We equip hospital operating rooms and want our own surgical ceiling light: two separately movable round heads on one ceiling mount.
Surgeons aim the heads during an operation, so they must move easily and stay where they are left.

1. Volume is 500 lights a year. Works cost is to be at most €3,500 each.
2. The ceiling has four M12 anchors on a 240 mm pitch circle. The light may weigh 60 kg at most, and its suspension must take four times its own load without yielding.
3. Ceilings are 2.8 m high. With the heads raised and facing down, everything must clear 1.9 m above the floor.
4. The centre of each head must reach 1.2 m from the mount's axis and travel 700 mm in height. No turning joint may have an end stop.
5. One hand moves a head, with at most 25 N sideways or turning it, and 55 N up or down.
6. Each head gives at least 100,000 lux at 1 m, over a field about 200 mm across. A hand in the way may dim the field but not throw a hard shadow. A head is at most 600 mm across.
7. The light must not stir the air over the wound. It is wiped with disinfectant daily.
8. Each head has a sterile handle, steam sterilised at 134 °C. It comes off without tools, with a push under 20 N.
9. Staff outside the sterile field must be able to move a head and set its brightness without touching that handle.
10. Supply is 100 to 240 V. Mains stays in the ceiling mount. A failed power supply or fuse may darken one head only. IEC 60601-1 and 60601-2-41 apply.
11. The ceiling cover must come off with the arms in place.
12. We assemble, weld, machine and coat in house. Regular suppliers do casting, extrusion, sheet metal, spinning, plastics of all kinds, rubber, springs and electronics.

**Design reasoning**

## What hangs from the ceiling

Two things size the structure: the overturning moment of a stretched-out lamp, and the balance of a head over 700 mm of height. I estimate that a head, its yokes and its arm's share act like 105 N at the end of a 620 mm arm, or 65 N m when level. The whole upper lamp, stretched out, turns its hub over with about 190 N m. Both lamps on one side give about 370 N m.

## Two lamps that pass on one spindle

Each lamp has a level swing arm, a balanced arm that rises and falls, and two yokes that aim the head. Both swing arms turn on one fixed spindle, one hub above the other.

Equal swing arms would be simpler, but the upper lamp's drop post would strike the lower arm's post and end the free turn. So the swing arms are 760 and 705 mm long, which leaves 13 mm between the posts. The lower head's swivel axis is at 705 + 620 + 55 = 1,380 mm.

The upper yoke drops 404 mm. The lower yoke's end sweeps a 294 mm radius round the roll axis, and passes 62 mm under the upper yoke's end cap.

## Carrying a head through 700 mm

A 500 mm arm moving 45 degrees each way would just give the travel. I compare the balances at that size, with 52 N m to hold.

| Balance | Result |
|---|---|
| Counterweight on a 300 mm tail | 17.7 kg a lamp, so 35 kg of the 60 kg allowed |
| Gas spring | compact, but loses gas with age and has no simple preload setting |
| Coil spring inside the arm | about 1 kg, adjustable: chosen |

The arm is 620 mm long, so that the lower head still reaches 1,244 mm at 45 degrees down, with its yoke turned outward; 500 mm would give 1,159 mm. A 92 mm load link is pinned 32 mm above the main pivot. As the head sinks, the link draws a rod 43 mm toward the pivot and squeezes the spring. Level, 2.1 kN × 32 mm = 67 N m. Over the travel the balance is estimated at 91 to 106 percent, and friction washers hold the rest. A parallel link keeps the yokes' swivel axis upright.

## Joints that turn for ever and stay put

A cable through a joint would need an end stop. Each hub therefore has a slip ring, and each elbow, swivel, roll and tilt joint a rotary contact.

The hub's two ball bearings stand 85 mm apart, so each takes 190 / 0.085 = 2.2 kN. At 59 mm, four times the load would put 12.9 kN on each, over its static rating near 10 kN, and dent the races. A brass pad pressed on the spindle with 1,430 N holds about 1,430 × 0.0185 × 0.2 = 5.3 N m, enough with the spindle 1.6 degrees off plumb. Disc springs behind every pad make its force fall more slowly as it wears.

Hubs and yokes hang on retaining rings. In each, a safety screw stands clear in a groove of the shaft, and catches it if the ring is lost.

## One metre away, without a hard shadow

One source in a reflector is cheap, but a hand near it throws a hard edge. I use 48 LEDs with stock collimators, in rings of 8, 16 and 24. A 100 × 200 mm hand just under the 400 mm window covers about a sixth of it. An even 100,000 lux over 200 mm is 3,100 lm, or 65 lm from each LED.

Aiming each LED singly would need a curved board or 48 seats. Instead, eight flat boards of six sit on petals bent inward by 8 degrees. The six beams of a board are parallel, so the rings cross at different distances.

A head takes about 42 W by estimate. With no fan, the 0.18 m² back sheds it at a rise of about 42 / (0.18 × 10) = 23 K.

## Hands, sterile and not

A screwed handle needs several turns and has threads to clean. The grip slides up a post instead, and a spring pin snaps into its side. Pressing the pin 3.8 mm takes 0.92 N/mm × 7.8 mm = 7 N.

A 55 mm aluminium spacer between boss and post puts the grip's middle 182 mm from the head's axis. Right under the boss, at 127 mm, the worst roll would take 3.9 / 0.127 = 31 N.

Staff use a keypad under the upper yoke's barrel. Its 100 × 25 mm loop is the unsterile handle.

## Mains above, 24 V below

One large supply would darken both heads when it fails. Two medical 75 W supplies sit in the mount, each with its own fuse and feeding one head.

## Materials and processes at 500 a year

The cost aim rules out large injection moulds for the canopy and rims, and drawing dies for the shells.

| Pieces | Material | Process and what it asks |
|---|---|---|
| Anchor plate, flange | S235 | laser cut; one thickness, 12 mm |
| Spindle | 42CrMo4, quenched and tempered | turned; standard ring grooves |
| Hubs, posts, swing beams | S235 | turned or coped, welded; seats bored afterwards |
| Balanced arm tubes | 6061-T6 | sawn box tube, ends milled, pivots reamed in line |
| Base knuckles | C45 | turned, milled; rounded slot corners |
| Yokes | S355 | bent tube, one 50 mm radius, straight ends |
| Crossheads, spring seats | brass | sawn bar, drilled; crossheads also slotted |
| Rear shells | 5052-H32 | spun; no undercut |
| LED carriers, head frames | 5052-H32 | laser cut, folded |
| Canopy halves, front rims | ABS | vacuum formed; draft, no bosses |
| Grips; keypad cases; lens holders | PPSU; ABS; PC | injection moulded; even walls, draft |
| Windows | PC | routed from 3 mm sheet |

Bought in: bearings, bushes, disc springs, slip rings, supplies, lenses, displays, pins and screws.

## From bench to ceiling

1. Weld the flange, swing arms and yokes, bore their seats, coat them and press in the bushes.
2. Build the LED modules on the carrier, then close the head.
3. Join and wire the yokes; build the spring arms.
4. On site, anchor the plate, level the flange on its studs, and fit the spindle and canopy.
5. Hang each swing arm on its safety screw, wire the slip ring from below, then fit the lower bearing, washer and ring.
6. Hang the spring arms and yokes; set balance, height limits and brakes.

## Check against the brief

The CAD model below has no boots on the arms, no seal round the keypads' screens and no flange of worked-out thickness. It can't be released until all three are drawn in, the roll force and the brakes' hold have been tried with the lower grip, and the boots have been tried for pinched fingers.

| Need | Verdict |
|---|---|
| 1 Cost | not costed; formed ABS, spun shells and stock lenses serve it, but the whole light must be costed against €3,500 before release |
| 2 Anchors | met: four holes on 240 mm |
| 2 Mass | 52 kg by estimate; to be weighed |
| 2 Four times load | **missed at the flange**: it is highly stressed beside the down tube, and its thickness has to be worked out before its test. The hub bearings take 4 × 190 / 0.085 = 8.9 kN against a static rating near 10 kN, to be worked out again with the weighed lamp. The spindle's cross holes see about 310 MPa, with no sure margin in C45; its quenched and tempered 42CrMo4 yields at 650 MPa, to be tested. The arms, yokes and their welds have still to be worked out at this load |
| 3 Headroom | met: lowest point 826 mm below the ceiling, so 1.97 m |
| 4 Reach | met: 1,335 mm for the lower head, arm level and yoke at its worst heading; at 45 degrees down, 1,244 mm with the yoke turned outward, but 1,153 mm with it turned inward |
| 4 Height | met: 811 mm lower, 837 mm upper |
| 4 No end stops | met in every turning joint, but not in every pose: the arms pass only with the lower lamp folded in, a raised balanced arm can't turn under its swing arm, and above about 38 degrees the upper lamp's yoke can't turn under its balanced arm. The last needs a lower height limit; whether the first two are allowed must be asked of the buyer |
| 5 Hand force | estimated 11 to 14 N sideways and 20 to 40 N vertically, to be tested. The spacer and the lower grip add 0.3 N m of weight, so the worst roll takes (3.9 + 0.3) / 0.182 = 23 N and tilt (3.2 + 0.3) / 0.182 = 19 N; the brakes must also hold this weight, to be tested |
| 6 Light | to be tested |
| 6 Head size | met: 516 mm over the pivot collar |
| 7 Still air | no fan; the head's effect on the room's downflow to be tested |
| 7 Wiping | **missed at the balanced arms**, which are open at both ends, and at the keypads, whose screens have an open 0.5 mm gap all round: a clear film must cover it; head seals to be tested |
| 8 Handle | 7 N by calculation; sterilising to be tested |
| 9 Unsterile control | met: keypad and loop |
| 10 Supply, mains, single fault | met: two fused supplies for 100 to 240 V, 24 V in the arms |
| 10 Standards | to be tested |
| 11 Cover | met: two halves, off sideways |
| 12 Making | machining, welding and coating in house, the rest from regular suppliers; who bends the yokes' tubes is a question for the buyer |

I accept these trade-offs:

- The lower arm's limit is set to 37 degrees up, so that its yoke can turn under it at every height. This leaves 47 mm to the ceiling. The upper arm's limit is still 40 and must come down to 37 too, which leaves it 811 mm of travel.
- The rings of light cross about 0.6, 0.9 and 1.25 m from the window. This is the price of flat boards.

In some poses the two lamps can touch. This stays open until the buyer has said whether it may be so.

Fingers must be kept out of the balanced arms' open ends, and this I don't accept: a moulded rubber boot must close each end, which also lets the arm be wiped. Still to be tested are its drag on the lift, its room where the raised arm comes within 10 mm of the post and the lowered arm meets the front knuckle, and that no finger is pinched through it there.

design.py (build123d, millimetres) builds the pieces and their assembly, and ends with product, the parts list, where each made piece names the folder of its shop programs. Part 1 of 3:

FILE: design.py
"""Dual-head LED operating light: ceiling mount, two swing arms, two spring arms, four yokes and two heads."""

from collections import defaultdict, namedtuple
from math import acos, asin, atan2, cos, degrees, hypot, radians, sin, sqrt, tan

from build123d import *


# Pose of each lamp: headings of swing arm, spring arm and upper yoke; lift, roll and tilt; the lift to which its height limit is set under this ceiling
Pose = namedtuple("Pose", "side swing elbow swivel lift roll tilt limit")
POSES = [Pose("left", 153, 236.5, -18, 27, 44, 19, 40), Pose("right", -41, -58, -24, 33, 35, -4, 37)]

EDGE = 0.5  # chamfer on turned edges
PLAY = 0.05  # of a running fit or a bonded seat, taken off the shaft
DOWEL_TIGHT = 0.03  # a dowel's hole is reamed so much under size
GAP = 0.5  # between faces that turn past each other
PITCH = {3: 0.5, 4: 0.7, 5: 0.8, 6: 1, 8: 1.25, 10: 1.5, 12: 1.75, 16: 1.5, 18: 1.5}

# Ceiling mount; heights from the top of the upper hub
CEILING = 899.2  # above the lowest point
CANOPY_D, CANOPY_FOOT_D, CANOPY_H, CANOPY_Z, CANOPY_R = 348, 324, 135, 48, 14
RING_D, RING_H = 112, 12
CANOPY_WALL, CANOPY_HOLE, RING_BORE = 2, 84, 75.5
RING_GROOVE, RING_LIP = (83.6, 4.15), (96, 3)  # diameter, width
CANOPY_SEAM, STRAP_T, STRAP_H, STRAP_Z, STRAP_ARC, STRAP_SCREW = 0.1, 2, 16, 121, 5, 3  # the last two in degrees from the seam
PLATE_D, PLATE_T, ANCHOR_PCD, ANCHOR_HOLE = 290, 12, 240, 14  # four M12 ceiling anchors
FLANGE_D, FLANGE_T, FLANGE_Z, FLANGE_BORE = 250, 12, 80, 60
STUDS = [(x, y) for x in (-90, 90) for y in (-55, 55)]
SUPPLY, SUPPLY_Y, SUPPLY_PITCH = (99, 97, 30), 84, 55
TERMINAL, TERMINAL_X, TERMINAL_PITCH, EARTH_X, LUG_T = (26, 50, 28), 100, 36, -70, 0.8
CROSS_Z, CROSS_ANGLE, CROSS_SINK = 11, 80, 10

# Spindle and hubs
HUB_D, HUB_H, HUB_PITCH, HUB_CAP_H, HUB_CAP_R = 75, 109, 110, 12, 8
SPINDLE_D, SPINDLE_PLAY, SPINDLE_BORE, SPINDLE_TOP, SPINDLE_END = 40, 0.02, 20, 70, -218  # g6
BEARING_D, BEARING_H, BEARING_PCD, BALL_D, BEARING_Z = 62, 12, 51, 6.35, (-12, -97)  # 6908 ball bearings and their undersides
HUB_SEAT = BEARING_D - 0.02  # N7
HUB_BORE, HUB_RELIEF, HUB_WIRE_Z, BRAKE_TRACK = 41, (55, 0.5), -53.5, (37, 9)
SLIP_D, SLIP_RING_D, SLIP_TOP, SLIP_H = 56, 49, -26, 21
HUB_CAP_FLOOR, HUB_CAP_SKIRT = 4, 11
HUB_BRAKE, HUB_SAFETY, HUB_LOCK = (-60, -19), (-105, -19), (100, -102)  # angle from the beam, height
HUB_BRUSH = (-146, -42)
SLIP_Z = SLIP_TOP - GAP - SLIP_H

# Swing arms, upper and lower
REACH, POST_H = (760, 705), (212, 108)
BEAM_W, BEAM_H, BEAM_R, BEAM_Z, POST_TOP = 30, 60, 4, -49, -7
HATCH, HATCH_X, HATCH_T, HATCH_SCREWS = (64, 24), 104, 1, (-24, 24)
BEAM_WALL, HATCH_HOLE = 2, 18

# Swivels. By shaft: ISO 3547 bush (outside, length), washer (outside, thickness), DIN 471 ring (groove, width, thickness, outside)
BUSH = {8: (10, 10), 12: (14, 10), 20: (23, 10), 25: (28, 12)}
WASHER = {20: (28, 2), 25: (35, 3), 40: (50, 2.5)}
CIRCLIP = {4: (3.8, 0.5, 0.4, 6), 20: (19, 1.3, 1.2, 23.4), 40: (37.5, 1.85, 1.75, 45)}
KEYWAY_W, KEYWAY_R, KEYWAY_L, SAFETY_GROOVE, SAFETY_GAP = 4, 8.5, 9, (17.6, 6), 0.2
THRUST_HOLE, THRUST_PCD = 9, 18.8
SLEEVE_D, CAP_H = 42, 3
SLEEVE_BORE, CAP_SKIRT, CAP_TIGHT, CAP_BARB = 36, 6, 0.8, 0.2
JOURNAL_D, SPIGOT_D, WIRE_BORE, WIRE_HOLE, JOURNAL_TIP = 20, 25, 12.5, 8, 6.5
ELBOW_SPAN, YOKE_SPAN = 70, 60  # from a socket's mouth to its washer
POST_BRAKE_Z, BARREL_BRAKE_Z, HOUSING_BRAKE_Z, YOKE_SAFETY_Z = 17, (19, 31), 7.5, 44
PADS = {8: (6.65, 2.5), 10: (8.4, 3.5)}  # by brake screw: diameter, height; a pad slides in the untapped end of its hole
PAD_STEM, SWING_PAD_STEM = (3.1, 1.6), (3.1, 5.6)
Discs = namedtuple("Discs", "outside bore t cone nest count squeeze")  # a stack of disc springs: `count` nests, back to back, of `nest` discs each
DISCS = {
    "Swing brake spring": Discs(8, 3.2, 0.5, 0.2, 4, 3, 0.45),  # 1430 N as set
    "Small brake spring": Discs(6, 3.2, 0.3, 0.15, 2, 3, 0.3),  # elbow, 220 N
    "Brake spring": Discs(8, 3.2, 0.5, 0.2, 1, 4, 0.5),  # swivel, 300 N
    "Roll brake spring": Discs(6, 3.2, 0.3, 0.15, 3, 3, 0.33),  # 350 N
    "Tilt brake spring": Discs(8, 3.2, 0.5, 0.2, 2, 3, 0.33),  # 540 N
}
CAPSULE_L = 20

# Spring arm; sizes from the main pivot
ARM_L, ARM_W, ARM_H, ARM_R, ARM_TOP = 620, 40, 60, 4, 20
ARM_WALL, ARM_UP, ARM_DOWN = 2, 40, -45
CHEEK_R, HEEL, BASE_CUT, FRONT_CUT, ARM_FILLET = 17, 12, 57, 29, 5.5
PIVOT_DROP, KNUCKLE_W, KNUCKLE_FOOT = 47, 34, -33
BASE_COVER_D, FRONT_COVER_D, COVER_T, COVER_HOLE, COVER_SINK = 44, 64, 5, 4.5, 9
PIVOT_D, PIVOT_L, PIVOT_THREAD, COVER_RECESS, PIN_D, PIN_L = 12, 42, 10, (12.2, 1.3), 8, 32
ANCHOR_Z, PARALLEL_Z, LOAD_LINK, LINK_T, EYE_R = 32, -26, 92, 10, 8
STRUT_T, STRUT_H, STRUT_END_T, STRUT_END_L = 20, 11, 10.4, 36  # the parallel link and its two milled ends
SLOT_W, SLOT_R, SLOT_TOP, SLOT_RELIEF, FLAT_TOP, FLAT_R, FRONT_SLOT = 11, 5.25, 44.5, 8, 43.5, 7.5, (18, 2)
CROSSHEAD_H, CROSSHEAD_BACK, CROSSHEAD_FRONT, CROSSHEAD_THREAD = 28, 10, 34, 20.5
SLIDE_W, SLIDE_T, SLIDE_SCREWS, SLIDE_SINK = 31, 4, (-10.5, 10.5), 0.5
ROD_D, ROD_WALL, ROD_L, ROD_START, ROD_THREADS, ROD_PIN = 18, 3, 460, 16, (42, 55), (3, 24, 4)  # pin: diameter, length, from the end
BLOCK_W, BLOCK_R = 35, 2  # the square bar of the spring seat
SEAT_L, SEAT_PIN_Z, SEAT_PIN_D = 16, 13, 5
SPRING_D, SPRING_WIRE, SPRING_COILS, SPRING_FITTED, SPRING_FREE = 32.5, 6.5, 42, 367, 435
GUIDE_W, GUIDE_T, GUIDE_RELIEF = 35.5, 5, (27.5, 1.25)  # relief: width, depth
NUT_D, NUT_L, NUT_HOLES, NUT_ROW, PLUG_D, LIMIT_WINDOW_X = 34, 16, 10, 4.5, 25, 137
FRICTION_D, FRICTION_T = 24, 1
NOSE_X, NOSE_D, NOSE_TOP, NOSE_FOOT, NOSE_BRAKE_Z = 55, 46, 28, -26, 5.5
SOCKET_H, SOCKET_SAFETY_Z = 76, 32
TONGUE_BACK, TONGUE_TOP, NOSE_FLOOR, SOCKET_SPIGOT = -23, 35, 14, (30, 22)
SWIVEL_SPAN = SOCKET_H + NOSE_FLOOR - NOSE_FOOT

# Yokes: centre lines as (x, z) from the shoulder of the journal at which each starts
TUBE_D, TUBE_BEND, TUBE_Z, YOKE_HUB_H = 25, 50, -24, 45
TUBE_WALL, TUBE_SEAT, YOKE_HUB_FLOOR, BARREL_WIRE = 1.5, 15, 6, (23, 105)
UPPER_X, UPPER_Z, UPPER_KNEES = 422, -404, (110, -259)
LOWER_X, LOWER_Z, LOWER_KNEES = 270, -386, (104, -281)
UPPER_PATH = [(TUBE_SEAT, TUBE_Z), (UPPER_KNEES[0], TUBE_Z), (UPPER_X, UPPER_KNEES[1]), (UPPER_X, UPPER_Z + TUBE_SEAT)]
LOWER_PATH = [(TUBE_SEAT, TUBE_Z), (LOWER_KNEES[0], TUBE_Z), (LOWER_X, LOWER_KNEES[1]), (LOWER_X, LOWER_Z + TUBE_SEAT)]
BARREL_L, BARREL_TUBE_Z = 130, 76

# Head; z from the pivot's axis, the light leaves toward -z, the pivot lies along +x
HEAD_D, BAND_T, BAND_Z = 500, 4, (-8, 14)
RIM_FACE, RIM_FACE_D, APERTURE_D = -65.5, 440, 400
RIM_WALL, RIM_TOP, WINDOW_D, WINDOW_T, SEAL_BORE, SEAL_T = 3, BAND_Z[1], 422, 3, 402, 1
WINDOW_Z = RIM_FACE + RIM_WALL + SEAL_T
LAP_R = HEAD_D / 2 - BAND_T
SHELL_T, SHELL_R, SHELL_CROWN = 1.5, 239.2, 49
SHELL_LINE = [(0, SHELL_CROWN), (60, SHELL_CROWN, 200), (216, 35, 50), (SHELL_R, 18, 8), (SHELL_R, BAND_Z[0])]
LAP_SCREWS, LAP_Z, BAND_HOLE = range(30, 360, 60), -1, 7
GASKET_T, GASKET_Z, GASKET_GAP, GASKET_HOLE = 3, (-7.5, RIM_TOP), 4.2, 6.5  # foam, squeezed to 2; the gap in degrees to each side of the pivot
HOUSING_MOUTH, COLLAR_D, COLLAR_L = 266, 52, 15.5
NECK_D, NECK_END, HOUSING_L, HOUSING_BORE, NOTCH_W = 28, 38, 88, 29, 36
NECK_SEAL_W, NECK_SEAL_T, NECK_SEAL_Z = 41, 15, 20  # foam, squeezed from 6.5 to 4
FRAME_T, FRAME_X, FRAME_LIP, FRAME_FORK, FORK_SCREWS, FORK_HOLE = 3, (-24, 222), 6, (172, -8), (187, 214), 5.5
COLUMN_D, COLUMN_FLANGE, COLUMN_NOSE, COLUMN_BORE = 36, (60, 10), 26, (15, -50)
COLUMN_SCREWS = [(x, y) for x in (-10.5, 10.5) for y in (-7.5, 7.5)]
SEALING_WASHER = (4.3, 9, 0.8)  # bore, outside, thickness
CARRIER_SCREWS = [(x, y) for x in (-17, 17) for y in (-17, 17)]
CARRIER_T, CARRIER_Z, PETAL_ROOT, PETAL_NECK, PETAL_LEAN = 2, -8, 65, 23, 8
PETAL = [(PETAL_ROOT, PETAL_NECK), (69, PETAL_NECK), (74, 28), (188, 75), (206, 35)]
MODULES = 8
LENS_RINGS = [(92, 1), (139, 2), (186, 3)]  # radius, lenses a module
LENSES = [(r * cos(a), r * sin(a)) for r, n in LENS_RINGS for k in range(n) for a in [radians(360 / MODULES / n * (k - (n - 1) / 2))]]
LENS_D, LENS_H, LENS_OPENING = 35, 23.3, 33
HOLDER_T, HOLDER_X, MODULE_SCREWS = 2, (32, 214), [(118, 0), (162, -23), (162, 23)]
BOARD_T = 1.6
LED_BOARD = [(74, 26), (187, 73), (205, 34)]  # half of its outline
LED_PLUG = (201, 24)
DRIVER, DRIVER_X, DRIVER_SCREWS, DRIVER_GAP, DRIVER_INLET = (126, 36), 103, (-55, 0, 55), 5, 43
DRIVER_PLUGS = [(x, y) for y in (-12, 12) for x in (22, 32, 42, 52)]

# Handle; z from the face on which the grip's flange sits
BOSS_D, BOSS_H = 125, 10
SPACER_D, SPACER_L, SPACER_RIM = 25, 55, (64, 3)  # rim: diameter, height; it covers the grip's mouth
GRIP_D, GRIP_L, GRIP_FLANGE_D, GRIP_FLARE = 37, 111, 86, 12
GRIP_WALL, BOSS_RECESS = 3, (32, 1.6)
HANDLE_POST_L, HANDLE_POST_BORE, POST_CLEARANCE, DRAFT = 70, (22, 32), 9, 0.6
LATCH_Z, LATCH_D, LATCH_TRAVEL, LATCH_OUT = -27, 8, 4.5, 19
GRIP_DISH, RIB_W, RIB_R, RIB_TOP, RIB_SLOT = 13, 2.6, (12, 16), -42, (3, -39.5)  # the rib keys the grip to its post
LATCH_FLOOR, LATCH_WEB, LATCH_SPRING = -5, 2.5, (6.5, 0.6, 11, 15)  # spring: outside, wire, fitted, free

# Keypad; x along the barrel, y up from its axis, z toward the user
CASE_W, CASE_FOOT = 126, -146
CASE_FRONT, CASE_REAR, CASE_WALL = 12.8, 16, 2.5
LOOP, LOOP_Y, PANEL, PANEL_Y = (100, 25), -120.5, (107, 58), -61
KEY, KEY_COLUMN, KEY_ROWS = (15, 11), 43, (-40, -54, -68, -82)
KEYS = [(x, y) for y in KEY_ROWS[:3] for x in (-KEY_COLUMN, KEY_COLUMN)] + [(KEY_COLUMN * (k / 2.5 - 1), KEY_ROWS[3]) for k in range(6)]
SCREEN, SCREEN_Y = (54, 36), -53.5
CASE_SCREWS = [(x, y) for x in (-54, 54) for y in (-29, -98)]
BRACKET_T, BRACKET_LEG = 4, 20
KEY_BOARD, KEY_BOARD_Y, KEY_PLUG = (118, 78), -63.5, (25, -95)
KEY_BOARD_TOP = BRACKET_T / 2 + BOARD_T

UP, DOWN = (0, 0, 1), (0, 0, -1)
ON_FLOOR = (Align.CENTER, Align.CENTER, Align.MIN)


def crosshead_x(lift):
    """Where the load link holds the crosshead's pin, along the spring arm."""
    return ANCHOR_Z * sin(radians(lift)) + sqrt(LOAD_LINK**2 - (ANCHOR_Z * cos(radians(lift))) ** 2)


SEAT_X = crosshead_x(ARM_UP) + CROSSHEAD_FRONT + NUT_L  # the limit nut meets the seat at the top of the travel

# ---------------------------------------------------------------- holes

Drill = namedtuple("Drill", "at along d depth kind sink", defaults=("plain", 0))  # kind: plain, ream, tap or flat


def radial(angle, z, outside, d, depth, *more):
    """A hole toward the z axis, from the diameter `outside`."""
    x, y = cos(radians(angle)), sin(radians(angle))
    return Drill((x * outside / 2, y * outside / 2, z), (-x, -y, 0), d, depth, *more)


def across(x, z, width, d, kind="ream"):
    """A hole right through, along y."""
    return Drill((x, width / 2, z), (0, -1, 0), d, width + 2, kind)


def tube_seat(angle, z):
    return radial(angle, z, SLEEVE_D, TUBE_D, 11)


PLATE_HOLES = [Drill((x, y, PLATE_T), DOWN, 12, PLATE_T + 4, "tap") for x, y in STUDS] + [Drill((0, 0, PLATE_T), DOWN, 16, PLATE_T + 4, "tap")]
SUPPLY_THREADS, TERMINAL_THREADS = [(x * SUPPLY_PITCH / 2, 0) for x in (-1, 1)], [(0, y * TERMINAL_PITCH / 2) for y in (-1, 1)]
UNIT_SCREWS = [(x, y) for y in (-SUPPLY_Y, SUPPLY_Y) for x, _ in SUPPLY_THREADS] + [(x, y) for x in (-TERMINAL_X, TERMINAL_X) for _, y in TERMINAL_THREADS]
FLANGE_HOLES = [Drill((x, y, FLANGE_T), DOWN, 3.4, FLANGE_T + 1) for x, y in UNIT_SCREWS] + [Drill((EARTH_X, 0, FLANGE_T), DOWN, 5, FLANGE_T + 2, "tap")]
DOWN_TUBE_HOLES = [radial(a, CROSS_Z, HUB_D, *size) for a in (0, 180) for size in ((8.5, 20), (14, CROSS_SINK, "flat"))]
SPINDLE_HOLES = [radial(CROSS_ANGLE + a, CROSS_Z, SPINDLE_D, 8, 14, "tap") for a in (0, 180)] + [radial(90, HUB_WIRE_Z - k * HUB_PITCH, SPINDLE_D, WIRE_HOLE, 12) for k in (0, 1)]
RING_HOLES = [radial(a, RING_H / 2, RING_D, 6, 21, "tap") for a in (30, 150)]
HUB_HOLES = [radial(*HUB_BRAKE, HUB_D, 10, 15.5, "tap"), radial(*HUB_SAFETY, HUB_D, 5, 19, "tap"), radial(*HUB_LOCK, HUB_D, 5, 10, "tap"),
             radial(*HUB_BRUSH, HUB_D, 5, 12, "tap")]
HUB_WIRE_HOLE = radial(0, HUB_WIRE_Z, HUB_D, WIRE_HOLE, 11)  # it opens into the beam
SLIP_SCREW = radial(HUB_BRUSH[0], HUB_BRUSH[1] - SLIP_Z, SLIP_RING_D, 4, 6, "flat")
BEAM_HOLES = [Drill((HATCH_X + x, -BEAM_W / 2, 0), (0, 1, 0), d, BEAM_WALL + 1, kind) for x, d, kind in ((0, HATCH_HOLE, "plain"), *((x, 3, "tap") for x in HATCH_SCREWS))]
POST_WIRE = POST_TOP - BEAM_Z - 18  # below the post's top
BASE_HOLES = [across(0, 0, KNUCKLE_W, BUSH[PIVOT_D][0]), *(across(0, z, KNUCKLE_W, PIN_D - DOWEL_TIGHT) for z in (ANCHOR_Z, PARALLEL_Z))]
THRUST_SCREWS = [(THRUST_PCD / 2 * cos(radians(a)), THRUST_PCD / 2 * sin(radians(a))) for a in range(0, 360, 120)]
SPIGOT_HOLES = [Drill((*at, PIVOT_DROP + ELBOW_SPAN), DOWN, 3, 8.5, "tap") for at in THRUST_SCREWS]
NOSE_WIRE = Drill((TONGUE_BACK, 0, 12), (cos(radians(6)), 0, sin(radians(6))), 7, 62)
FRONT_HOLES = [BASE_HOLES[0], BASE_HOLES[2], NOSE_WIRE, Drill((NOSE_X + NOSE_D / 2, 0, NOSE_BRAKE_Z), (-1, 0, 0), 10, 10.5, "tap")]
SEAT_PINS = [(SEAT_L / 2, z) for z in (-SEAT_PIN_Z, SEAT_PIN_Z)]
SEAT_HOLES = [Drill((0, 0, 0), (1, 0, 0), ROD_D + 0.25, SEAT_L + 1), *(across(x, z, BLOCK_W, SEAT_PIN_D - DOWEL_TIGHT) for x, z in SEAT_PINS)]
ACCESS_D, PIN_ACCESS = 11, (ARM_L + PARALLEL_Z * sin(radians(30)), PARALLEL_Z * cos(radians(30)))  # under the front cover
NUT_WINDOW_X = SEAT_X + SEAT_L + SPRING_FITTED + GUIDE_T - NUT_L / 2  # over the preload nut when the arm is about level
WINDOWS = [Drill((x, 0, ARM_TOP), DOWN, PLUG_D, 3) for x in (LIMIT_WINDOW_X, NUT_WINDOW_X)]  # a tommy bar swings 52 degrees in each
ARM_HOLES = [*WINDOWS, *(across(SEAT_X + x, z, ARM_W, SEAT_PIN_D - DOWEL_TIGHT) for x, z in SEAT_PINS)]
CROSSHEAD_HOLES = [across(0, 0, PIN_L, PIN_D - DOWEL_TIGHT), Drill((0, 0, CROSSHEAD_FRONT), DOWN, ROD_D, CROSSHEAD_THREAD, "tap"),
                   *(Drill((-CROSSHEAD_H / 2, y, 0), (1, 0, 0), 3, 5.5, "tap") for y in SLIDE_SCREWS)]
SLIDE_HOLES = [Drill((0, y, SLIDE_T), DOWN, 3.4, SLIDE_T + 1, "plain", 6.7 + 2 * SLIDE_SINK) for y in SLIDE_SCREWS]
ROD_HOLE = radial(0, ROD_L - ROD_PIN[2], ROD_D, ROD_PIN[0], ROD_D + 1)
NUT_LOCK = radial(180, NUT_ROW, NUT_D, 5, 10, "tap")
NUT_SOCKETS = [radial(360 / NUT_HOLES * k, NUT_L - NUT_ROW, NUT_D, 5, 5) for k in range(NUT_HOLES)]
SOCKET_HOLES = [radial(0, SOCKET_SAFETY_Z, SLEEVE_D, 5, 12, "tap")]
JOURNAL_HOLES = [tube_seat(0, TUBE_Z)]
BARREL_BRAKES, BARREL_WIRE_HOLE = [radial(90, z, SLEEVE_D, 8, 8.5, "tap") for z in BARREL_BRAKE_Z], radial(*BARREL_WIRE, SLEEVE_D, WIRE_HOLE, 5)
BARREL_SAFETY, HOUSING_SAFETY = (radial(a, YOKE_SAFETY_Z, SLEEVE_D, 5, 12, "tap") for a in (90, -90))
BARREL_HOLES = [tube_seat(180, BARREL_TUBE_Z), *BARREL_BRAKES, BARREL_SAFETY, BARREL_WIRE_HOLE]
HOUSING_HOLES = [radial(90, HOUSING_BRAKE_Z, COLLAR_D, 10, 13, "tap"), *(radial(a, HOUSING_MOUTH - x, SLEEVE_D, 5, 12, "tap") for a in (0, 180) for x in FORK_SCREWS)]
FRAME_Z = SLEEVE_D / 2

COLUMN_HOLES = [Drill((x, y, FRAME_Z), DOWN, 4, 10, "tap") for x, y in COLUMN_SCREWS] + [Drill((x, y, CARRIER_Z), UP, 4, COLUMN_FLANGE[1] + 1.5, "tap") for x, y in CARRIER_SCREWS]
SHELL_HOLES = [radial(a, LAP_Z, 2 * (SHELL_R + SHELL_T), 4.2, 3) for a in LAP_SCREWS] + [Drill((x, y, SHELL_CROWN + SHELL_T), DOWN, 4.5, 3) for x, y in COLUMN_SCREWS]
RIM_SEAT_D = 2 * LAP_R - 0.7
RIM_HOLES = [radial(a, LAP_Z, RIM_SEAT_D, 3.4, 5, "plain", 6.8) for a in LAP_SCREWS]
BAND_HOLES = [radial(a, LAP_Z, HEAD_D, BAND_HOLE, BAND_T + 1) for a in LAP_SCREWS]
GASKET_HOLES = [radial(a, LAP_Z, 2 * (SHELL_R + SHELL_T + GASKET_T), GASKET_HOLE, GASKET_T + 1) for a in LAP_SCREWS]
GRIP_BORE = GRIP_D - 2 * GRIP_WALL
POST_D = GRIP_BORE - 0.4

LATCH_HOLES = [radial(0, LATCH_Z, POST_D, 4.2, POST_D), radial(0, LATCH_Z, POST_D, LATCH_D, POST_D / 2 - LATCH_FLOOR, "flat"),
               radial(180, LATCH_Z, POST_D, 9, POST_D / 2 + LATCH_FLOOR - LATCH_WEB, "flat")]
GRIP_HOLES = [radial(0, LATCH_Z, GRIP_D, LATCH_D + 0.2, 5, "plain", GRIP_DISH)]  # dished for a fingertip


def post_holes(height):
    return [*(radial(a, POST_BRAKE_Z, SLEEVE_D, 8, 6, "tap") for a in (0, 180)), radial(180, height - POST_WIRE, SLEEVE_D, WIRE_HOLE, 5)]


def mouth(hole):
    """The place at a hole's mouth, z pointing out of it."""
    return Plane(hole.at, z_dir=-Vector(hole.along)).location


def point(d):
    """Length of a 118 degree drill's point."""
    return d / 2 / tan(radians(59))


def drill(holes):
    """Cuts holes in the part being built. A thread stands at its major diameter, over two pitches of tap hole."""
    for hole in holes:
        d, depth, side = hole.d, hole.depth, []
        if hole.sink:
            side = [(hole.sink / 2, 1), (hole.sink / 2, 0), (d / 2, (d - hole.sink) / 2)]
        side = side or [(d / 2, 1)]
        if hole.kind == "tap":
            d, depth = d - PITCH[d], depth + 2 * PITCH[d]
            side += [(hole.d / 2, -hole.depth), (d / 2, -hole.depth)]
        with BuildPart() as tool:
            turn([(0, 1), *side, (d / 2, -depth), (0, -depth - point(d) * (hole.kind != "flat"))], edge=0)
        add(tool.part.moved(mouth(hole)), mode=Mode.SUBTRACT)


# ---------------------------------------------------------------- sketch helpers


def outline(corners, edge=0):
    """A face from corners (x, y) or (x, y, radius); other outside corners off the y axis get the chamfer `edge`."""
    flat = [Vector(*c[:2]) for c in corners]
    sense = sum(a.cross(b).Z for a, b in zip(flat, flat[1:] + flat[:1]))
    with BuildSketch() as sketch:
        Polygon(*(flat if sense > 0 else flat[::-1]), align=None)
        for k, (corner, at) in enumerate(zip(corners, flat)):
            before, after = (at - flat[k - 1]).normalized(), (flat[(k + 1) % len(flat)] - at).normalized()
            vertex = sketch.vertices().sort_by_distance(at)[0]
            if any(corner[2:]):
                fillet(vertex, corner[2])
            elif edge and len(corner) == 2 and at.X > 0 and before.cross(after).Z * sense > 0.95 * abs(sense):
                chamfer(vertex, edge)
    return sketch.sketch


def mirrored(half):
    """The corners of an outline that is symmetric about x."""
    return [*half, *((x, -y, *r) for x, y, *r in reversed(half))]


def turn(corners, edge=EDGE, mode=Mode.ADD):
    """Revolves a half section (radius, z) in the part being built."""
    revolve(Plane.XZ * outline(corners, edge), Axis.Z, mode=mode)


def ring(bore, outside, z0, z1):
    return [(bore / 2, z0), (outside / 2, z0), (outside / 2, z1), (bore / 2, z1)]


def wall(line, t):
    """The half section of a shell: t to the left of a line of corners."""
    flat = [Vector(*c[:2]) for c in line]
    normals = [(b - a).normalized().rotate(Axis.Z, 90) for a, b in zip(flat, flat[1:])]
    other = []
    for corner, at, a, b in zip(line, flat, normals[:1] + normals, normals + normals[-1:]):
        at = at + (a + b) * t / (1 + a.dot(b))
        other.append((at.X, at.Y, *(r - t if a.cross(b).Z > 0 else r + t for r in corner[2:])))
    return [*line, *other[::-1]]


def groove(d, z):
    """The DIN 471 groove of a shaft, upward from z."""
    turn(ring(CIRCLIP[d][0], d + 1, z, z + CIRCLIP[d][1]), edge=0, mode=Mode.SUBTRACT)


def track(size, d, z):
    """A groove (diameter, width) about z in a shaft of diameter d."""
    turn(ring(size[0], d + 1, z - size[1] / 2, z + size[1] / 2), edge=0, mode=Mode.SUBTRACT)


def pierce(places, d):
    with Locations(*places):
        Circle(d / 2, mode=Mode.SUBTRACT)


def turned(corners, holes=(), edge=EDGE):
    """A piece that is turned, then drilled."""
    with BuildPart() as part:
        turn(corners, edge)
        drill(holes)
    return part.part


# ---------------------------------------------------------------- ceiling mount


def make_anchor_plate():
    with BuildPart() as part:
        with BuildSketch():
            Circle(PLATE_D / 2)
            pierce(PolarLocations(ANCHOR_PCD / 2, 4).locations, ANCHOR_HOLE)
        extrude(amount=PLATE_T)
        drill(PLATE_HOLES)
    return part.part


def make_flange():
    with BuildPart() as part:
        with BuildSketch():
            Circle(FLANGE_D / 2)
            pierce([(0, 0)], FLANGE_BORE + 0.4)
            pierce(STUDS, 13.5)
        extrude(amount=FLANGE_T)
        drill(FLANGE_HOLES)
    return part.part


def make_down_tube():
    foot, top = HUB_PITCH - HUB_H, FLANGE_Z + FLANGE_T - 2
    return turned([(SPINDLE_D / 2, foot), (HUB_D / 2, foot), (HUB_D / 2, FLANGE_Z), (FLANGE_BORE / 2, FLANGE_Z), (FLANGE_BORE / 2, top), (SPINDLE_D / 2, top)], DOWN_TUBE_HOLES)


SPINDLE_GROOVES = [BEARING_Z[1] - k * HUB_PITCH - WASHER[SPINDLE_D][1] - CIRCLIP[SPINDLE_D][1] for k in (0, 1)]
SPINDLE_TRACKS = [HUB_BRAKE[1] - k * HUB_PITCH for k in (0, 1)]


def make_spindle():
    with BuildPart() as part:
        turn(ring(SPINDLE_BORE, SPINDLE_D - SPINDLE_PLAY, SPINDLE_END, SPINDLE_TOP))
        for z in SPINDLE_GROOVES:
            groove(SPINDLE_D, z)
        for z in SPINDLE_TRACKS:
            track(BRAKE_TRACK, SPINDLE_D, z)
        drill(SPINDLE_HOLES)
    return part.part


CANOPY_LINE = [(CANOPY_HOLE / 2, 0), (CANOPY_FOOT_D / 2, 0, CANOPY_R), (CANOPY_D / 2, CANOPY_H)]
CANOPY_LEAN = degrees(atan2((CANOPY_D - CANOPY_FOOT_D) / 2, CANOPY_H))
CANOPY_SIDE = Pos(CANOPY_FOOT_D / 2 + STRAP_Z * tan(radians(CANOPY_LEAN)), 0, STRAP_Z) * Rot(0, 90 + CANOPY_LEAN, 0)  # on the wall, z outward
CANOPY_HOLES = [Drill(tuple(at.position), tuple(-Plane(at).z_dir), 3.4, CANOPY_WALL + 1) for a in (STRAP_SCREW, 180 - STRAP_SCREW) for at in [Rot(0, 0, a) * CANOPY_SIDE]]
STRAP_R = CANOPY_SIDE.position.X / cos(radians(CANOPY_LEAN)) - CANOPY_WALL
STRAP = (STRAP_R - STRAP_T, STRAP_T, (-STRAP_H / 2, STRAP_H / 2), 180 - STRAP_ARC)
STRAP_HOLES = [radial(180 + a, 0, 2 * STRAP_R, 3, STRAP_T + 1.5, "tap") for a in (-STRAP_SCREW, STRAP_SCREW)]


def make_canopy():
    """One of two halves, which come off with the arms in place."""
    with BuildPart() as part:
        turn(wall(CANOPY_LINE, CANOPY_WALL), edge=0)
        split(bisect_by=Plane.XY.offset(CANOPY_H - 0.5), keep=Keep.BOTTOM)
        split(bisect_by=Plane.ZX.offset(CANOPY_SEAM))
        drill(CANOPY_HOLES)
    return part.part


def make_canopy_strap():
    return strip(*STRAP, STRAP_HOLES)


def make_canopy_ring():
    """The canopy's halves slide into the groove under its lip; their floor comes off the plug nearly as thick as the sheet."""
    lip, top = RING_LIP[0] / 2, RING_H + RING_GROOVE[1] + RING_LIP[1]
    with BuildPart() as part:
        turn([(RING_BORE / 2, 0), (RING_D / 2, 0, 2.5), (RING_D / 2, RING_H), (lip, RING_H), (lip, top), (RING_BORE / 2, top)])
        track(RING_GROOVE, RING_LIP[0], RING_H + RING_GROOVE[1] / 2)
        drill(RING_HOLES)
    return part.part


# ---------------------------------------------------------------- swing arms


def make_hub():
    """A bearing seat at each end; between them the brake's wall and the slip ring's room, which is open from below."""
    seat, relief, upper, lower = HUB_SEAT / 2, HUB_RELIEF[0] / 2, BEARING_Z[0], BEARING_Z[1] + BEARING_H
    return turned([(seat, 0), (HUB_D / 2, 0), (HUB_D / 2, -HUB_H), (seat, -HUB_H), (seat, lower), (SLIP_D / 2, lower), (SLIP_D / 2, SLIP_TOP), (HUB_BORE / 2, SLIP_TOP),
                   (HUB_BORE / 2, upper - HUB_RELIEF[1]), (relief, upper - HUB_RELIEF[1]), (relief, upper, 0), (seat, upper)], [*HUB_HOLES, HUB_WIRE_HOLE])


def make_hub_cap():
    spigot, bore, floor = (HUB_SEAT - PLAY) / 2, BEARING_D / 2 - 3, HUB_CAP_FLOOR - HUB_CAP_H
    return turned([(0, -HUB_CAP_H), (HUB_D / 2, -HUB_CAP_H, HUB_CAP_R), (HUB_D / 2, 0), (spigot, 0), (spigot, HUB_CAP_SKIRT), (bore, HUB_CAP_SKIRT), (bore, floor), (0, floor)])


def box_tube(w, h, t, r, x0, x1, z=0):
    with BuildSketch(Plane.YZ.offset(x0)) as section, Locations((0, z)):
        RectangleRounded(w, h, r)
        RectangleRounded(w - 2 * t, h - 2 * t, r - t, mode=Mode.SUBTRACT)
    extrude(section.sketch, amount=x1 - x0)


def make_beam(reach):
    """Coped to the hub at one end and to the post at the other."""
    with BuildPart() as part:
        box_tube(BEAM_W, BEAM_H, BEAM_WALL, BEAM_R, 0, reach)
        Cylinder(HUB_D / 2, BEAM_H, mode=Mode.SUBTRACT)
        with Locations((reach, 0)):
            Cylinder(SLEEVE_D / 2, BEAM_H, mode=Mode.SUBTRACT)
        drill(BEAM_HOLES)
    return part.part


def make_upper_beam():
    return make_beam(REACH[0])


def make_lower_beam():
    return make_beam(REACH[1])


def make_wiring_cover():
    with BuildPart() as part:
        with BuildSketch():
            SlotOverall(*HATCH)
            pierce([(x, 0) for x in HATCH_SCREWS], 3.4)
        extrude(amount=HATCH_T)
    return part.part


def sleeve(d, span, length):
    """The half section of a socket: a seat for two bushes, then room for the retainer and a cap."""
    seat = BUSH[d][0] / 2
    return [(seat, 0), (SLEEVE_D / 2, 0), (SLEEVE_D / 2, length), (SLEEVE_BORE / 2, length), (SLEEVE_BORE / 2, span), (seat, span, 0)]


def make_long_post():
    return turned(sleeve(SPIGOT_D, ELBOW_SPAN, POST_H[0] - CAP_H), post_holes(POST_H[0]))


def make_short_post():
    return turned(sleeve(SPIGOT_D, ELBOW_SPAN, POST_H[1] - CAP_H), post_holes(POST_H[1]))


def make_end_cap():
    skirt, inside = (SLEEVE_BORE + CAP_TIGHT) / 2, SLEEVE_BORE / 2 - 1.6
    return turned([(0, CAP_H), (SLEEVE_D / 2 - 0.1, CAP_H, 2), (SLEEVE_D / 2, 0), (skirt, 0), (skirt, -2), (skirt + CAP_BARB, -2.5),
                   (skirt - 0.6, -CAP_SKIRT), (inside + 0.2, -CAP_SKIRT), (inside, 0.6, 0.8), (0, 0.6)], edge=0)


def make_pad(d, height, stem_d, stem_l):
    """Its stem centres the disc springs."""
    stem, top = stem_d / 2, height + stem_l
    return turned([(0, 0), (d / 2, 0), (d / 2, height), (stem, height), (stem, top), (0, top)], edge=0)


def make_brake_pad():
    return make_pad(*PADS[10], *PAD_STEM)


def make_swing_brake_pad():
    return make_pad(*PADS[10], *SWING_PAD_STEM)


def make_small_brake_pad():
    return make_pad(*PADS[8], *PAD_STEM)


def make_thrust_plate():
    """Three screws hold it on the base knuckle's spigot; the spring arm hangs on it."""
    outside, t = WASHER[SPIGOT_D]
    with BuildPart() as part:
        with BuildSketch():
            Circle(outside / 2)
            pierce([(0, 0)], THRUST_HOLE)
            pierce(THRUST_SCREWS, 3.4)
        extrude(amount=t)
    return part.part


def make_tab_washer():
    """Keyed to its journal, so that nothing turns against the retaining ring."""
    outside, t = WASHER[JOURNAL_D]
    with BuildPart() as part:
        with BuildSketch():
            Circle(outside / 2)
            pierce([(0, 0)], JOURNAL_D + 0.2)
            with Locations((KEYWAY_R + 0.2, 0)):
                Rectangle(3, KEYWAY_W - 0.3, align=(Align.MIN, Align.CENTER))
        extrude(amount=t)
    return part.part


# ---------------------------------------------------------------- spring arm


def knuckle_blank():
    """The base knuckle as turned: body and hollow spigot."""
    shoulder, body, spigot, bore = PIVOT_DROP - GAP, SLEEVE_D / 2, (SPIGOT_D - PLAY) / 2, WIRE_BORE / 2
    top, floor = PIVOT_DROP + ELBOW_SPAN, SLOT_TOP - 1
    return turned([(0, KNUCKLE_FOOT), (body, KNUCKLE_FOOT, 6), (body, shoulder), (spigot, shoulder), (spigot, top), (bore, top), (bore, floor), (0, floor - point(WIRE_BORE))])


def knuckle_cuts():
    """Seen along x: the slot for the links, and a flat on each side."""
    foot, half, flat = KNUCKLE_FOOT - 6, SLOT_W / 2, KNUCKLE_W / 2
    flats = [[(way * flat, foot), (way * flat, FLAT_TOP, FLAT_R), (way * (flat + 12), FLAT_TOP), (way * (flat + 12), foot)] for way in (-1, 1)]
    return [outline(corners) for corners in ([(-half, foot), (-half, SLOT_TOP, SLOT_R), (half, SLOT_TOP, SLOT_R), (half, foot)], *flats)]


def make_base_knuckle():
    with BuildPart() as part:
        add(knuckle_blank())
        for cut in knuckle_cuts():
            extrude(Plane.YZ * cut, amount=SLEEVE_D, both=True, mode=Mode.SUBTRACT)
        with Locations((SLEEVE_D / 2, 0, ANCHOR_Z)):  # room for the load link with the arm raised
            Box(2 * SLOT_RELIEF, SLOT_W, PIVOT_DROP, align=ON_FLOOR, mode=Mode.SUBTRACT)
        drill(BASE_HOLES + SPIGOT_HOLES)
    return part.part


def cheek(heel, neck):
    """The corners of one end, x inward from its pivot: from the heel round the pivot to the neck, on tangents."""
    low, high = (atan2(z, x) + way * acos(CHEEK_R / hypot(x, z)) for (x, z), way in ((heel, -1), (neck, 1)))
    reach = CHEEK_R / cos((high - low) / 2)
    return [heel, (reach * cos((high + low) / 2), reach * sin((high + low) / 2), CHEEK_R), (*neck, ARM_FILLET)]


def arm_side():
    """The spring arm from the side: a cheek round each pivot, the top wall cut back for the knuckles."""
    heel = (HEEL, ARM_TOP - ARM_H)
    base, front = [*cheek(heel, (BASE_CUT - 3, 16)), (BASE_CUT + 2, ARM_TOP + 2)], [*cheek(heel, (FRONT_CUT, 12)), (FRONT_CUT, ARM_TOP + 2)]
    return outline([(ARM_L - x, *rest) for x, *rest in front] + base[::-1])


def make_arm_tube():
    with BuildPart() as part:
        box_tube(ARM_W, ARM_H, ARM_WALL, ARM_R, -2 * CHEEK_R, ARM_L + 2 * CHEEK_R, ARM_TOP - ARM_H / 2)
        extrude(Plane.XZ * arm_side(), amount=ARM_W, both=True, mode=Mode.INTERSECT)
        drill([across(0, 0, ARM_W, PIVOT_D), across(ARM_L, 0, ARM_W, PIVOT_D), across(*PIN_ACCESS, ARM_W, ACCESS_D, "plain"), *ARM_HOLES])
    return part.part


LOAD_SIDE, STRUT_SIDE = (LOAD_LINK, -EYE_R, 2), (ARM_L, -STRUT_H, 0)


def link_eyes(length, t):
    return [Drill((x, 0, t / 2), DOWN, BUSH[PIN_D][0], t + 2, "ream") for x in (0, length)]


def link_side(length, low, high):
    """A bar from `low` to `high` beside the line of its two eyes."""
    r = EYE_R - 0.5
    end = [(2 * EYE_R, high, 6), (EYE_R / 2, EYE_R, 6), (-EYE_R, EYE_R, r), (-EYE_R, low, r)]
    return outline(end + [(length - x, y, r) for x, y, r in end[::-1]])


def make_load_link():
    with BuildPart() as part:
        extrude(link_side(*LOAD_SIDE), amount=LINK_T / 2, both=True)
        drill(link_eyes(LOAD_LINK, LINK_T))
    return part.part


def make_parallel_link():
    """A strut: it is thick against buckling, and thinned where it enters the knuckles."""
    with BuildPart() as part:
        extrude(link_side(*STRUT_SIDE), amount=STRUT_T / 2, both=True)
        with Locations(*[(x, 0, way * (STRUT_END_T + STRUT_T) / 2) for x in (0, ARM_L) for way in (-1, 1)]):
            Box(2 * STRUT_END_L, 4 * STRUT_H, STRUT_T, mode=Mode.SUBTRACT)
        drill(link_eyes(ARM_L, STRUT_END_T))
    return part.part


def make_crosshead():
    with BuildPart() as part:
        with BuildSketch(Plane.XY.offset(-CROSSHEAD_BACK)):
            RectangleRounded(CROSSHEAD_H, PIN_L, BLOCK_R)
        extrude(amount=CROSSHEAD_BACK + CROSSHEAD_FRONT)
        Box(2 * CROSSHEAD_H, SLOT_W, 2 * CROSSHEAD_BACK, mode=Mode.SUBTRACT)
        drill(CROSSHEAD_HOLES)
    return part.part

def make_slide_pad():
    """Over the crosshead's pin; the load link pulls it against the arm's top wall with 0.8 kN."""
    with BuildPart() as part:
        with BuildSketch():
            RectangleRounded(2 * CROSSHEAD_BACK, SLIDE_W, 3)
        extrude(amount=SLIDE_T)
        drill(SLIDE_HOLES)
    return part.part


def make_spring_guide():
    """Its corners keep the rod's far end off the walls, and its relieved sides pass the window's plug. It is the preload nut's thrust washer."""
    with BuildPart() as part:
        with BuildSketch():
            RectangleRounded(GUIDE_W, GUIDE_W, BLOCK_R)
            with PolarLocations(GUIDE_W / 2, 4):
                Rectangle(2 * GUIDE_RELIEF[1], GUIDE_RELIEF[0], mode=Mode.SUBTRACT)
            pierce([(0, 0)], ROD_D + 0.3)
        extrude(amount=GUIDE_T)
    return part.part


def make_pull_rod():
    return turned(ring(ROD_D - 2 * ROD_WALL, ROD_D, 0, ROD_L), [ROD_HOLE], edge=0)


def make_spring_seat():
    with BuildPart() as part:
        with BuildSketch(Plane.YZ):
            RectangleRounded(BLOCK_W, BLOCK_W, BLOCK_R)
        extrude(amount=SEAT_L)
        drill(SEAT_HOLES)
    return part.part

def make_balance_spring():  # shot peened and greased on its rod; its closed ends are ground flat
    return turned(ring(SPRING_D - 2 * SPRING_WIRE, SPRING_D, 0, SPRING_FITTED), edge=0)


def make_preload_nut():
    return turned(ring(ROD_D, NUT_D, 0, NUT_L), [*NUT_SOCKETS, NUT_LOCK])


def make_pivot_pin():
    """Right through both cheeks, and short of the covers' recesses, so that the covers squeeze the cheeks on the washers."""
    ends = [Drill((0, 0, way * PIVOT_L / 2), (0, 0, -way), 4, PIVOT_THREAD, "tap") for way in (-1, 1)]
    return turned(ring(0, PIVOT_D - PLAY, -PIVOT_L / 2, PIVOT_L / 2), ends)


def make_friction_washer():
    return turned(ring(PIVOT_D + 0.3, FRICTION_D, 0, FRICTION_T), edge=0)


def make_cover(d):
    hole, recess, depth = COVER_HOLE / 2, COVER_RECESS[0] / 2, COVER_RECESS[1]
    return turned([(hole, depth), (recess, depth), (recess, 0), (d / 2, 0), (d / 2, COVER_T, 3), (COVER_SINK / 2, COVER_T), (hole, COVER_T + hole - COVER_SINK / 2)], edge=0)


def make_base_cover():
    return make_cover(BASE_COVER_D)


def make_front_cover():
    return make_cover(FRONT_COVER_D)


STOP_FACE = FRONT_CUT * sqrt(2)  # the arm's top wall meets this 45 degree face at the bottom of the travel
FRONT_SIDE = [(TONGUE_BACK, -10), (-9, KNUCKLE_FOOT), (9, KNUCKLE_FOOT), (22, NOSE_FOOT), (NOSE_X + NOSE_D / 2 + 1, NOSE_FOOT), (NOSE_X + NOSE_D / 2 + 1, NOSE_TOP),
              (30, NOSE_TOP), (12, TONGUE_TOP), (TONGUE_TOP - STOP_FACE, TONGUE_TOP), (TONGUE_BACK, TONGUE_BACK + STOP_FACE)]


def front_plan():
    with BuildSketch() as plan:
        with Locations((NOSE_X, 0)):
            Circle(NOSE_D / 2)
            Rectangle(NOSE_X - TONGUE_BACK + 12, KNUCKLE_W, align=(Align.MAX, Align.CENTER))
        fillet([v for v in plan.vertices() if 0 < v.X < NOSE_X], 10)
    return plan.sketch


def front_slot():
    back = TONGUE_BACK - 6
    return outline(mirrored([(back, SLOT_W / 2), (FRONT_SLOT[0], SLOT_W / 2, SLOT_R)]))


NOSE_BORES = [(SOCKET_SPIGOT[0], NOSE_FOOT, NOSE_FOOT + SOCKET_SPIGOT[1] + 1), (JOURNAL_D + 1, NOSE_FOOT, NOSE_TOP), (SLEEVE_BORE, NOSE_FLOOR, NOSE_TOP)]


def make_front_knuckle():
    with BuildPart() as part:
        extrude(Plane.XZ * outline(FRONT_SIDE), amount=NOSE_D, both=True)
        extrude(front_plan(), amount=NOSE_D, both=True, mode=Mode.INTERSECT)
        extrude(Pos(0, 0, FRONT_SLOT[1]) * front_slot(), amount=NOSE_D, dir=DOWN, mode=Mode.SUBTRACT)
        for d, z0, z1 in NOSE_BORES:
            with Locations((NOSE_X, 0, z0)):
                Cylinder(d / 2, z1 - z0, align=ON_FLOOR, mode=Mode.SUBTRACT)
        drill(FRONT_HOLES)
    return part.part


def make_socket():
    seat, spigot, top = BUSH[JOURNAL_D][0] / 2, (SOCKET_SPIGOT[0] - PLAY) / 2, SOCKET_H + SOCKET_SPIGOT[1]
    return turned([(seat, 0), (SLEEVE_D / 2, 0), (SLEEVE_D / 2, SOCKET_H), (spigot, SOCKET_H), (spigot, top), (seat, top)], SOCKET_HOLES)


# ---------------------------------------------------------------- yokes


def keyway(span):
    """Seen along x: open at the journal's tip, for the washer's tab."""
    top = GAP + span + JOURNAL_TIP
    return Plane.YZ.offset(KEYWAY_R) * Pos(0, top) * SlotOverall(2 * KEYWAY_L, KEYWAY_W, rotation=90)


def make_journal(span, safety):
    """A hub that takes the yoke's tube, with a hollow journal standing on it."""
    r, top = (JOURNAL_D - PLAY) / 2, GAP + span + JOURNAL_TIP
    cut = keyway(span)
    with BuildPart() as part:
        turn([(SLEEVE_BORE / 2, -YOKE_HUB_H), (SLEEVE_D / 2, -YOKE_HUB_H), (SLEEVE_D / 2, 0), (r, 0), (r, top), (WIRE_BORE / 2, top),
              (WIRE_BORE / 2, -YOKE_HUB_FLOOR), (SLEEVE_BORE / 2, -YOKE_HUB_FLOOR)])
        groove(JOURNAL_D, GAP + span + WASHER[JOURNAL_D][1])
        track(SAFETY_GROOVE, JOURNAL_D, GAP + safety)
        extrude(cut, amount=r, mode=Mode.SUBTRACT)
        drill(JOURNAL_HOLES)
    return part.part


def make_swivel_journal():
    return make_journal(SWIVEL_SPAN, SOCKET_SAFETY_Z)


def make_yoke_journal():
    return make_journal(YOKE_SPAN, YOKE_SAFETY_Z)


def make_yoke(path):
    with BuildPart() as part:
        with BuildLine(Plane.XZ):
            FilletPolyline(*path, radius=TUBE_BEND)
        with BuildSketch(Plane.YZ.offset(TUBE_SEAT)), Locations((0, TUBE_Z)):
            Circle(TUBE_D / 2)
            Circle(TUBE_D / 2 - TUBE_WALL, mode=Mode.SUBTRACT)
        sweep()
    return part.part


def make_upper_yoke():
    return make_yoke(UPPER_PATH)


def make_lower_yoke():
    return make_yoke(LOWER_PATH)


def make_barrel():
    return turned(sleeve(JOURNAL_D, YOKE_SPAN, BARREL_L), BARREL_HOLES)


# ---------------------------------------------------------------- head


def make_pivot_housing():
    seat, bore = BUSH[JOURNAL_D][0] / 2, HOUSING_BORE / 2
    with BuildPart() as part:
        turn([(seat, 0), (COLLAR_D / 2, 0, 2), (COLLAR_D / 2, COLLAR_L), (SLEEVE_D / 2, COLLAR_L), (SLEEVE_D / 2, HOUSING_L), (bore, HOUSING_L), (bore, YOKE_SPAN), (seat, YOKE_SPAN)])
        turn(ring(NECK_D, SLEEVE_D + 1, COLLAR_L, NECK_END), edge=0, mode=Mode.SUBTRACT)
        drill([*HOUSING_HOLES, HOUSING_SAFETY])
    return part.part


FRAME_HOLES = [((0, 0), COLUMN_BORE[0]), *((at, 4.5) for at in COLUMN_SCREWS), *(((DRIVER_X + x, 0), 4.2) for x in DRIVER_SCREWS)]
FRAME_EDGE = [(FRAME_X[0], FRAME_LIP, 3), (FRAME_FORK[0] - 14, FRAME_LIP, 3), (*FRAME_FORK, 3), (FRAME_X[1], FRAME_FORK[1], 3)]


def make_head_frame():
    """A channel from the pivot housing to the column."""
    top, side = FRAME_Z + FRAME_T, SLEEVE_D / 2
    with BuildPart() as part:
        section = wall([(-side, FRAME_FORK[1]), (-side, FRAME_Z, FRAME_T), (side, FRAME_Z, FRAME_T), (side, FRAME_FORK[1])], FRAME_T)
        extrude(Plane.YZ * outline(section), amount=HEAD_D, both=True)
        extrude(Plane.XZ * outline([*FRAME_EDGE, (FRAME_X[1], top), (FRAME_X[0], top)]), amount=SLEEVE_D, both=True, mode=Mode.INTERSECT)
        drill([Drill((*at, top), DOWN, d, FRAME_T + 1) for at, d in FRAME_HOLES] + [across(x, 0, 2 * top, FORK_HOLE) for x in FORK_SCREWS])
    return part.part


COLUMN_END = WINDOW_Z - BOSS_RECESS[1]


def make_handle_column():
    flange, shoulder = CARRIER_Z + COLUMN_FLANGE[1], WINDOW_Z + WINDOW_T
    return turned([(COLUMN_BORE[0] / 2, FRAME_Z), (COLUMN_D / 2, FRAME_Z), (COLUMN_D / 2, flange), (COLUMN_FLANGE[0] / 2, flange), (COLUMN_FLANGE[0] / 2, CARRIER_Z),
                   (COLUMN_D / 2, CARRIER_Z), (COLUMN_D / 2, shoulder), (COLUMN_NOSE / 2, shoulder), (COLUMN_NOSE / 2, COLUMN_END), (POST_CLEARANCE / 2, COLUMN_END),
                   (POST_CLEARANCE / 2, COLUMN_BORE[1], 0), (COLUMN_BORE[0] / 2, COLUMN_BORE[1])], COLUMN_HOLES)


PETAL_TURNS = [Rot(0, 0, 360 / MODULES * (k + 0.5)) for k in range(MODULES)]
PETAL_HINGE = Pos(PETAL_ROOT, 0, CARRIER_Z - 2 * CARRIER_T)
PETAL_FACE = PETAL_HINGE * Rot(0, PETAL_LEAN, 0) * Pos(-PETAL_ROOT, 0, CARRIER_T) * Rot(180, 0, 0)  # z toward the light


def carrier_centre():
    notch = PETAL_NECK / tan(radians(180 / MODULES))
    spoke = [(PETAL_ROOT, -PETAL_NECK), (PETAL_ROOT, PETAL_NECK), (notch, PETAL_NECK, 1.5)]
    with BuildSketch() as sketch:
        add(outline([(*tuple((place * Pos(x, y)).position)[:2], *r) for place in PETAL_TURNS for x, y, *r in spoke]))
        pierce([(0, 0)], COLUMN_D + 1)
        pierce(CARRIER_SCREWS, 4.5)
    return sketch.sketch


def carrier_petal():
    with BuildSketch() as sketch:
        add(outline(mirrored([PETAL[0], *((x, y, 3) for x, y in PETAL[1:])])))
        pierce(MODULE_SCREWS, 3.4)
    return sketch.sketch


def make_led_carrier():
    """Eight petals lean in, so that the beams cross a metre from the window."""
    with BuildPart() as petal:
        extrude(PETAL_FACE * carrier_petal(), amount=-CARRIER_T)
        with BuildSketch(Plane.YZ.offset(PETAL_ROOT)), Locations((0, CARRIER_Z - CARRIER_T / 2)):
            Rectangle(2 * PETAL_NECK, CARRIER_T)
        revolve(axis=Axis(PETAL_HINGE.position, (0, 1, 0)), revolution_arc=PETAL_LEAN)
    with BuildPart() as part:
        extrude(Pos(0, 0, CARRIER_Z) * carrier_centre(), amount=-CARRIER_T)
        add([place * petal.part for place in PETAL_TURNS])
    return part.part


def make_board(corners, screws, d=3.2):
    with BuildPart() as part:
        with BuildSketch():
            add(outline([(x, y, 2) for x, y in corners]))
            pierce(screws, d)
        extrude(amount=BOARD_T)
    return part.part


def rectangle(w, h, y=0):
    return [(-w / 2, y - h / 2), (w / 2, y - h / 2), (w / 2, y + h / 2), (-w / 2, y + h / 2)]


def make_led_board():
    return make_board(mirrored(LED_BOARD), MODULE_SCREWS)


def make_driver_board():
    return make_board(rectangle(*DRIVER), [(x, 0) for x in DRIVER_SCREWS])


def holder_plate():
    """A sector; eight of them close up to the dark mask. Its back is z = 0."""
    half, apex = 180 / MODULES, 4.5
    with BuildPart() as part:
        with BuildSketch():
            Polygon(*mirrored([(x, (x - apex) * cos(radians(PETAL_LEAN)) * tan(radians(half))) for x in (HOLDER_X[1] + 1, HOLDER_X[0])]), align=None)
            Circle(HOLDER_X[1], mode=Mode.INTERSECT)
        extrude(amount=HOLDER_T)
    return part.part


def make_lens_holder():
    with BuildPart() as part:
        add(holder_plate())
        for x, y in LENSES:
            with Locations((x, y)):
                add(turned([(LENS_D / 2 + 0.1, 0), (LENS_D / 2 + 1.5, 0), (LENS_D / 2 + 1.4, -2.5), (LENS_D / 2 + 0.2, -2.5)], edge=0))
                Hole(LENS_OPENING / 2)
        with Locations(*MODULE_SCREWS):
            add(turned([(0, 0), (3.4, 0), (3, -LENS_H), (1.2, -LENS_H), (1, -4), (0, -4)], edge=0))
    return part.part


RIM_LINE = [(APERTURE_D / 2, RIM_FACE), (RIM_FACE_D / 2, RIM_FACE, 12), (LAP_R - 0.6, BAND_Z[0] - 4, 20), (LAP_R, RIM_TOP)]
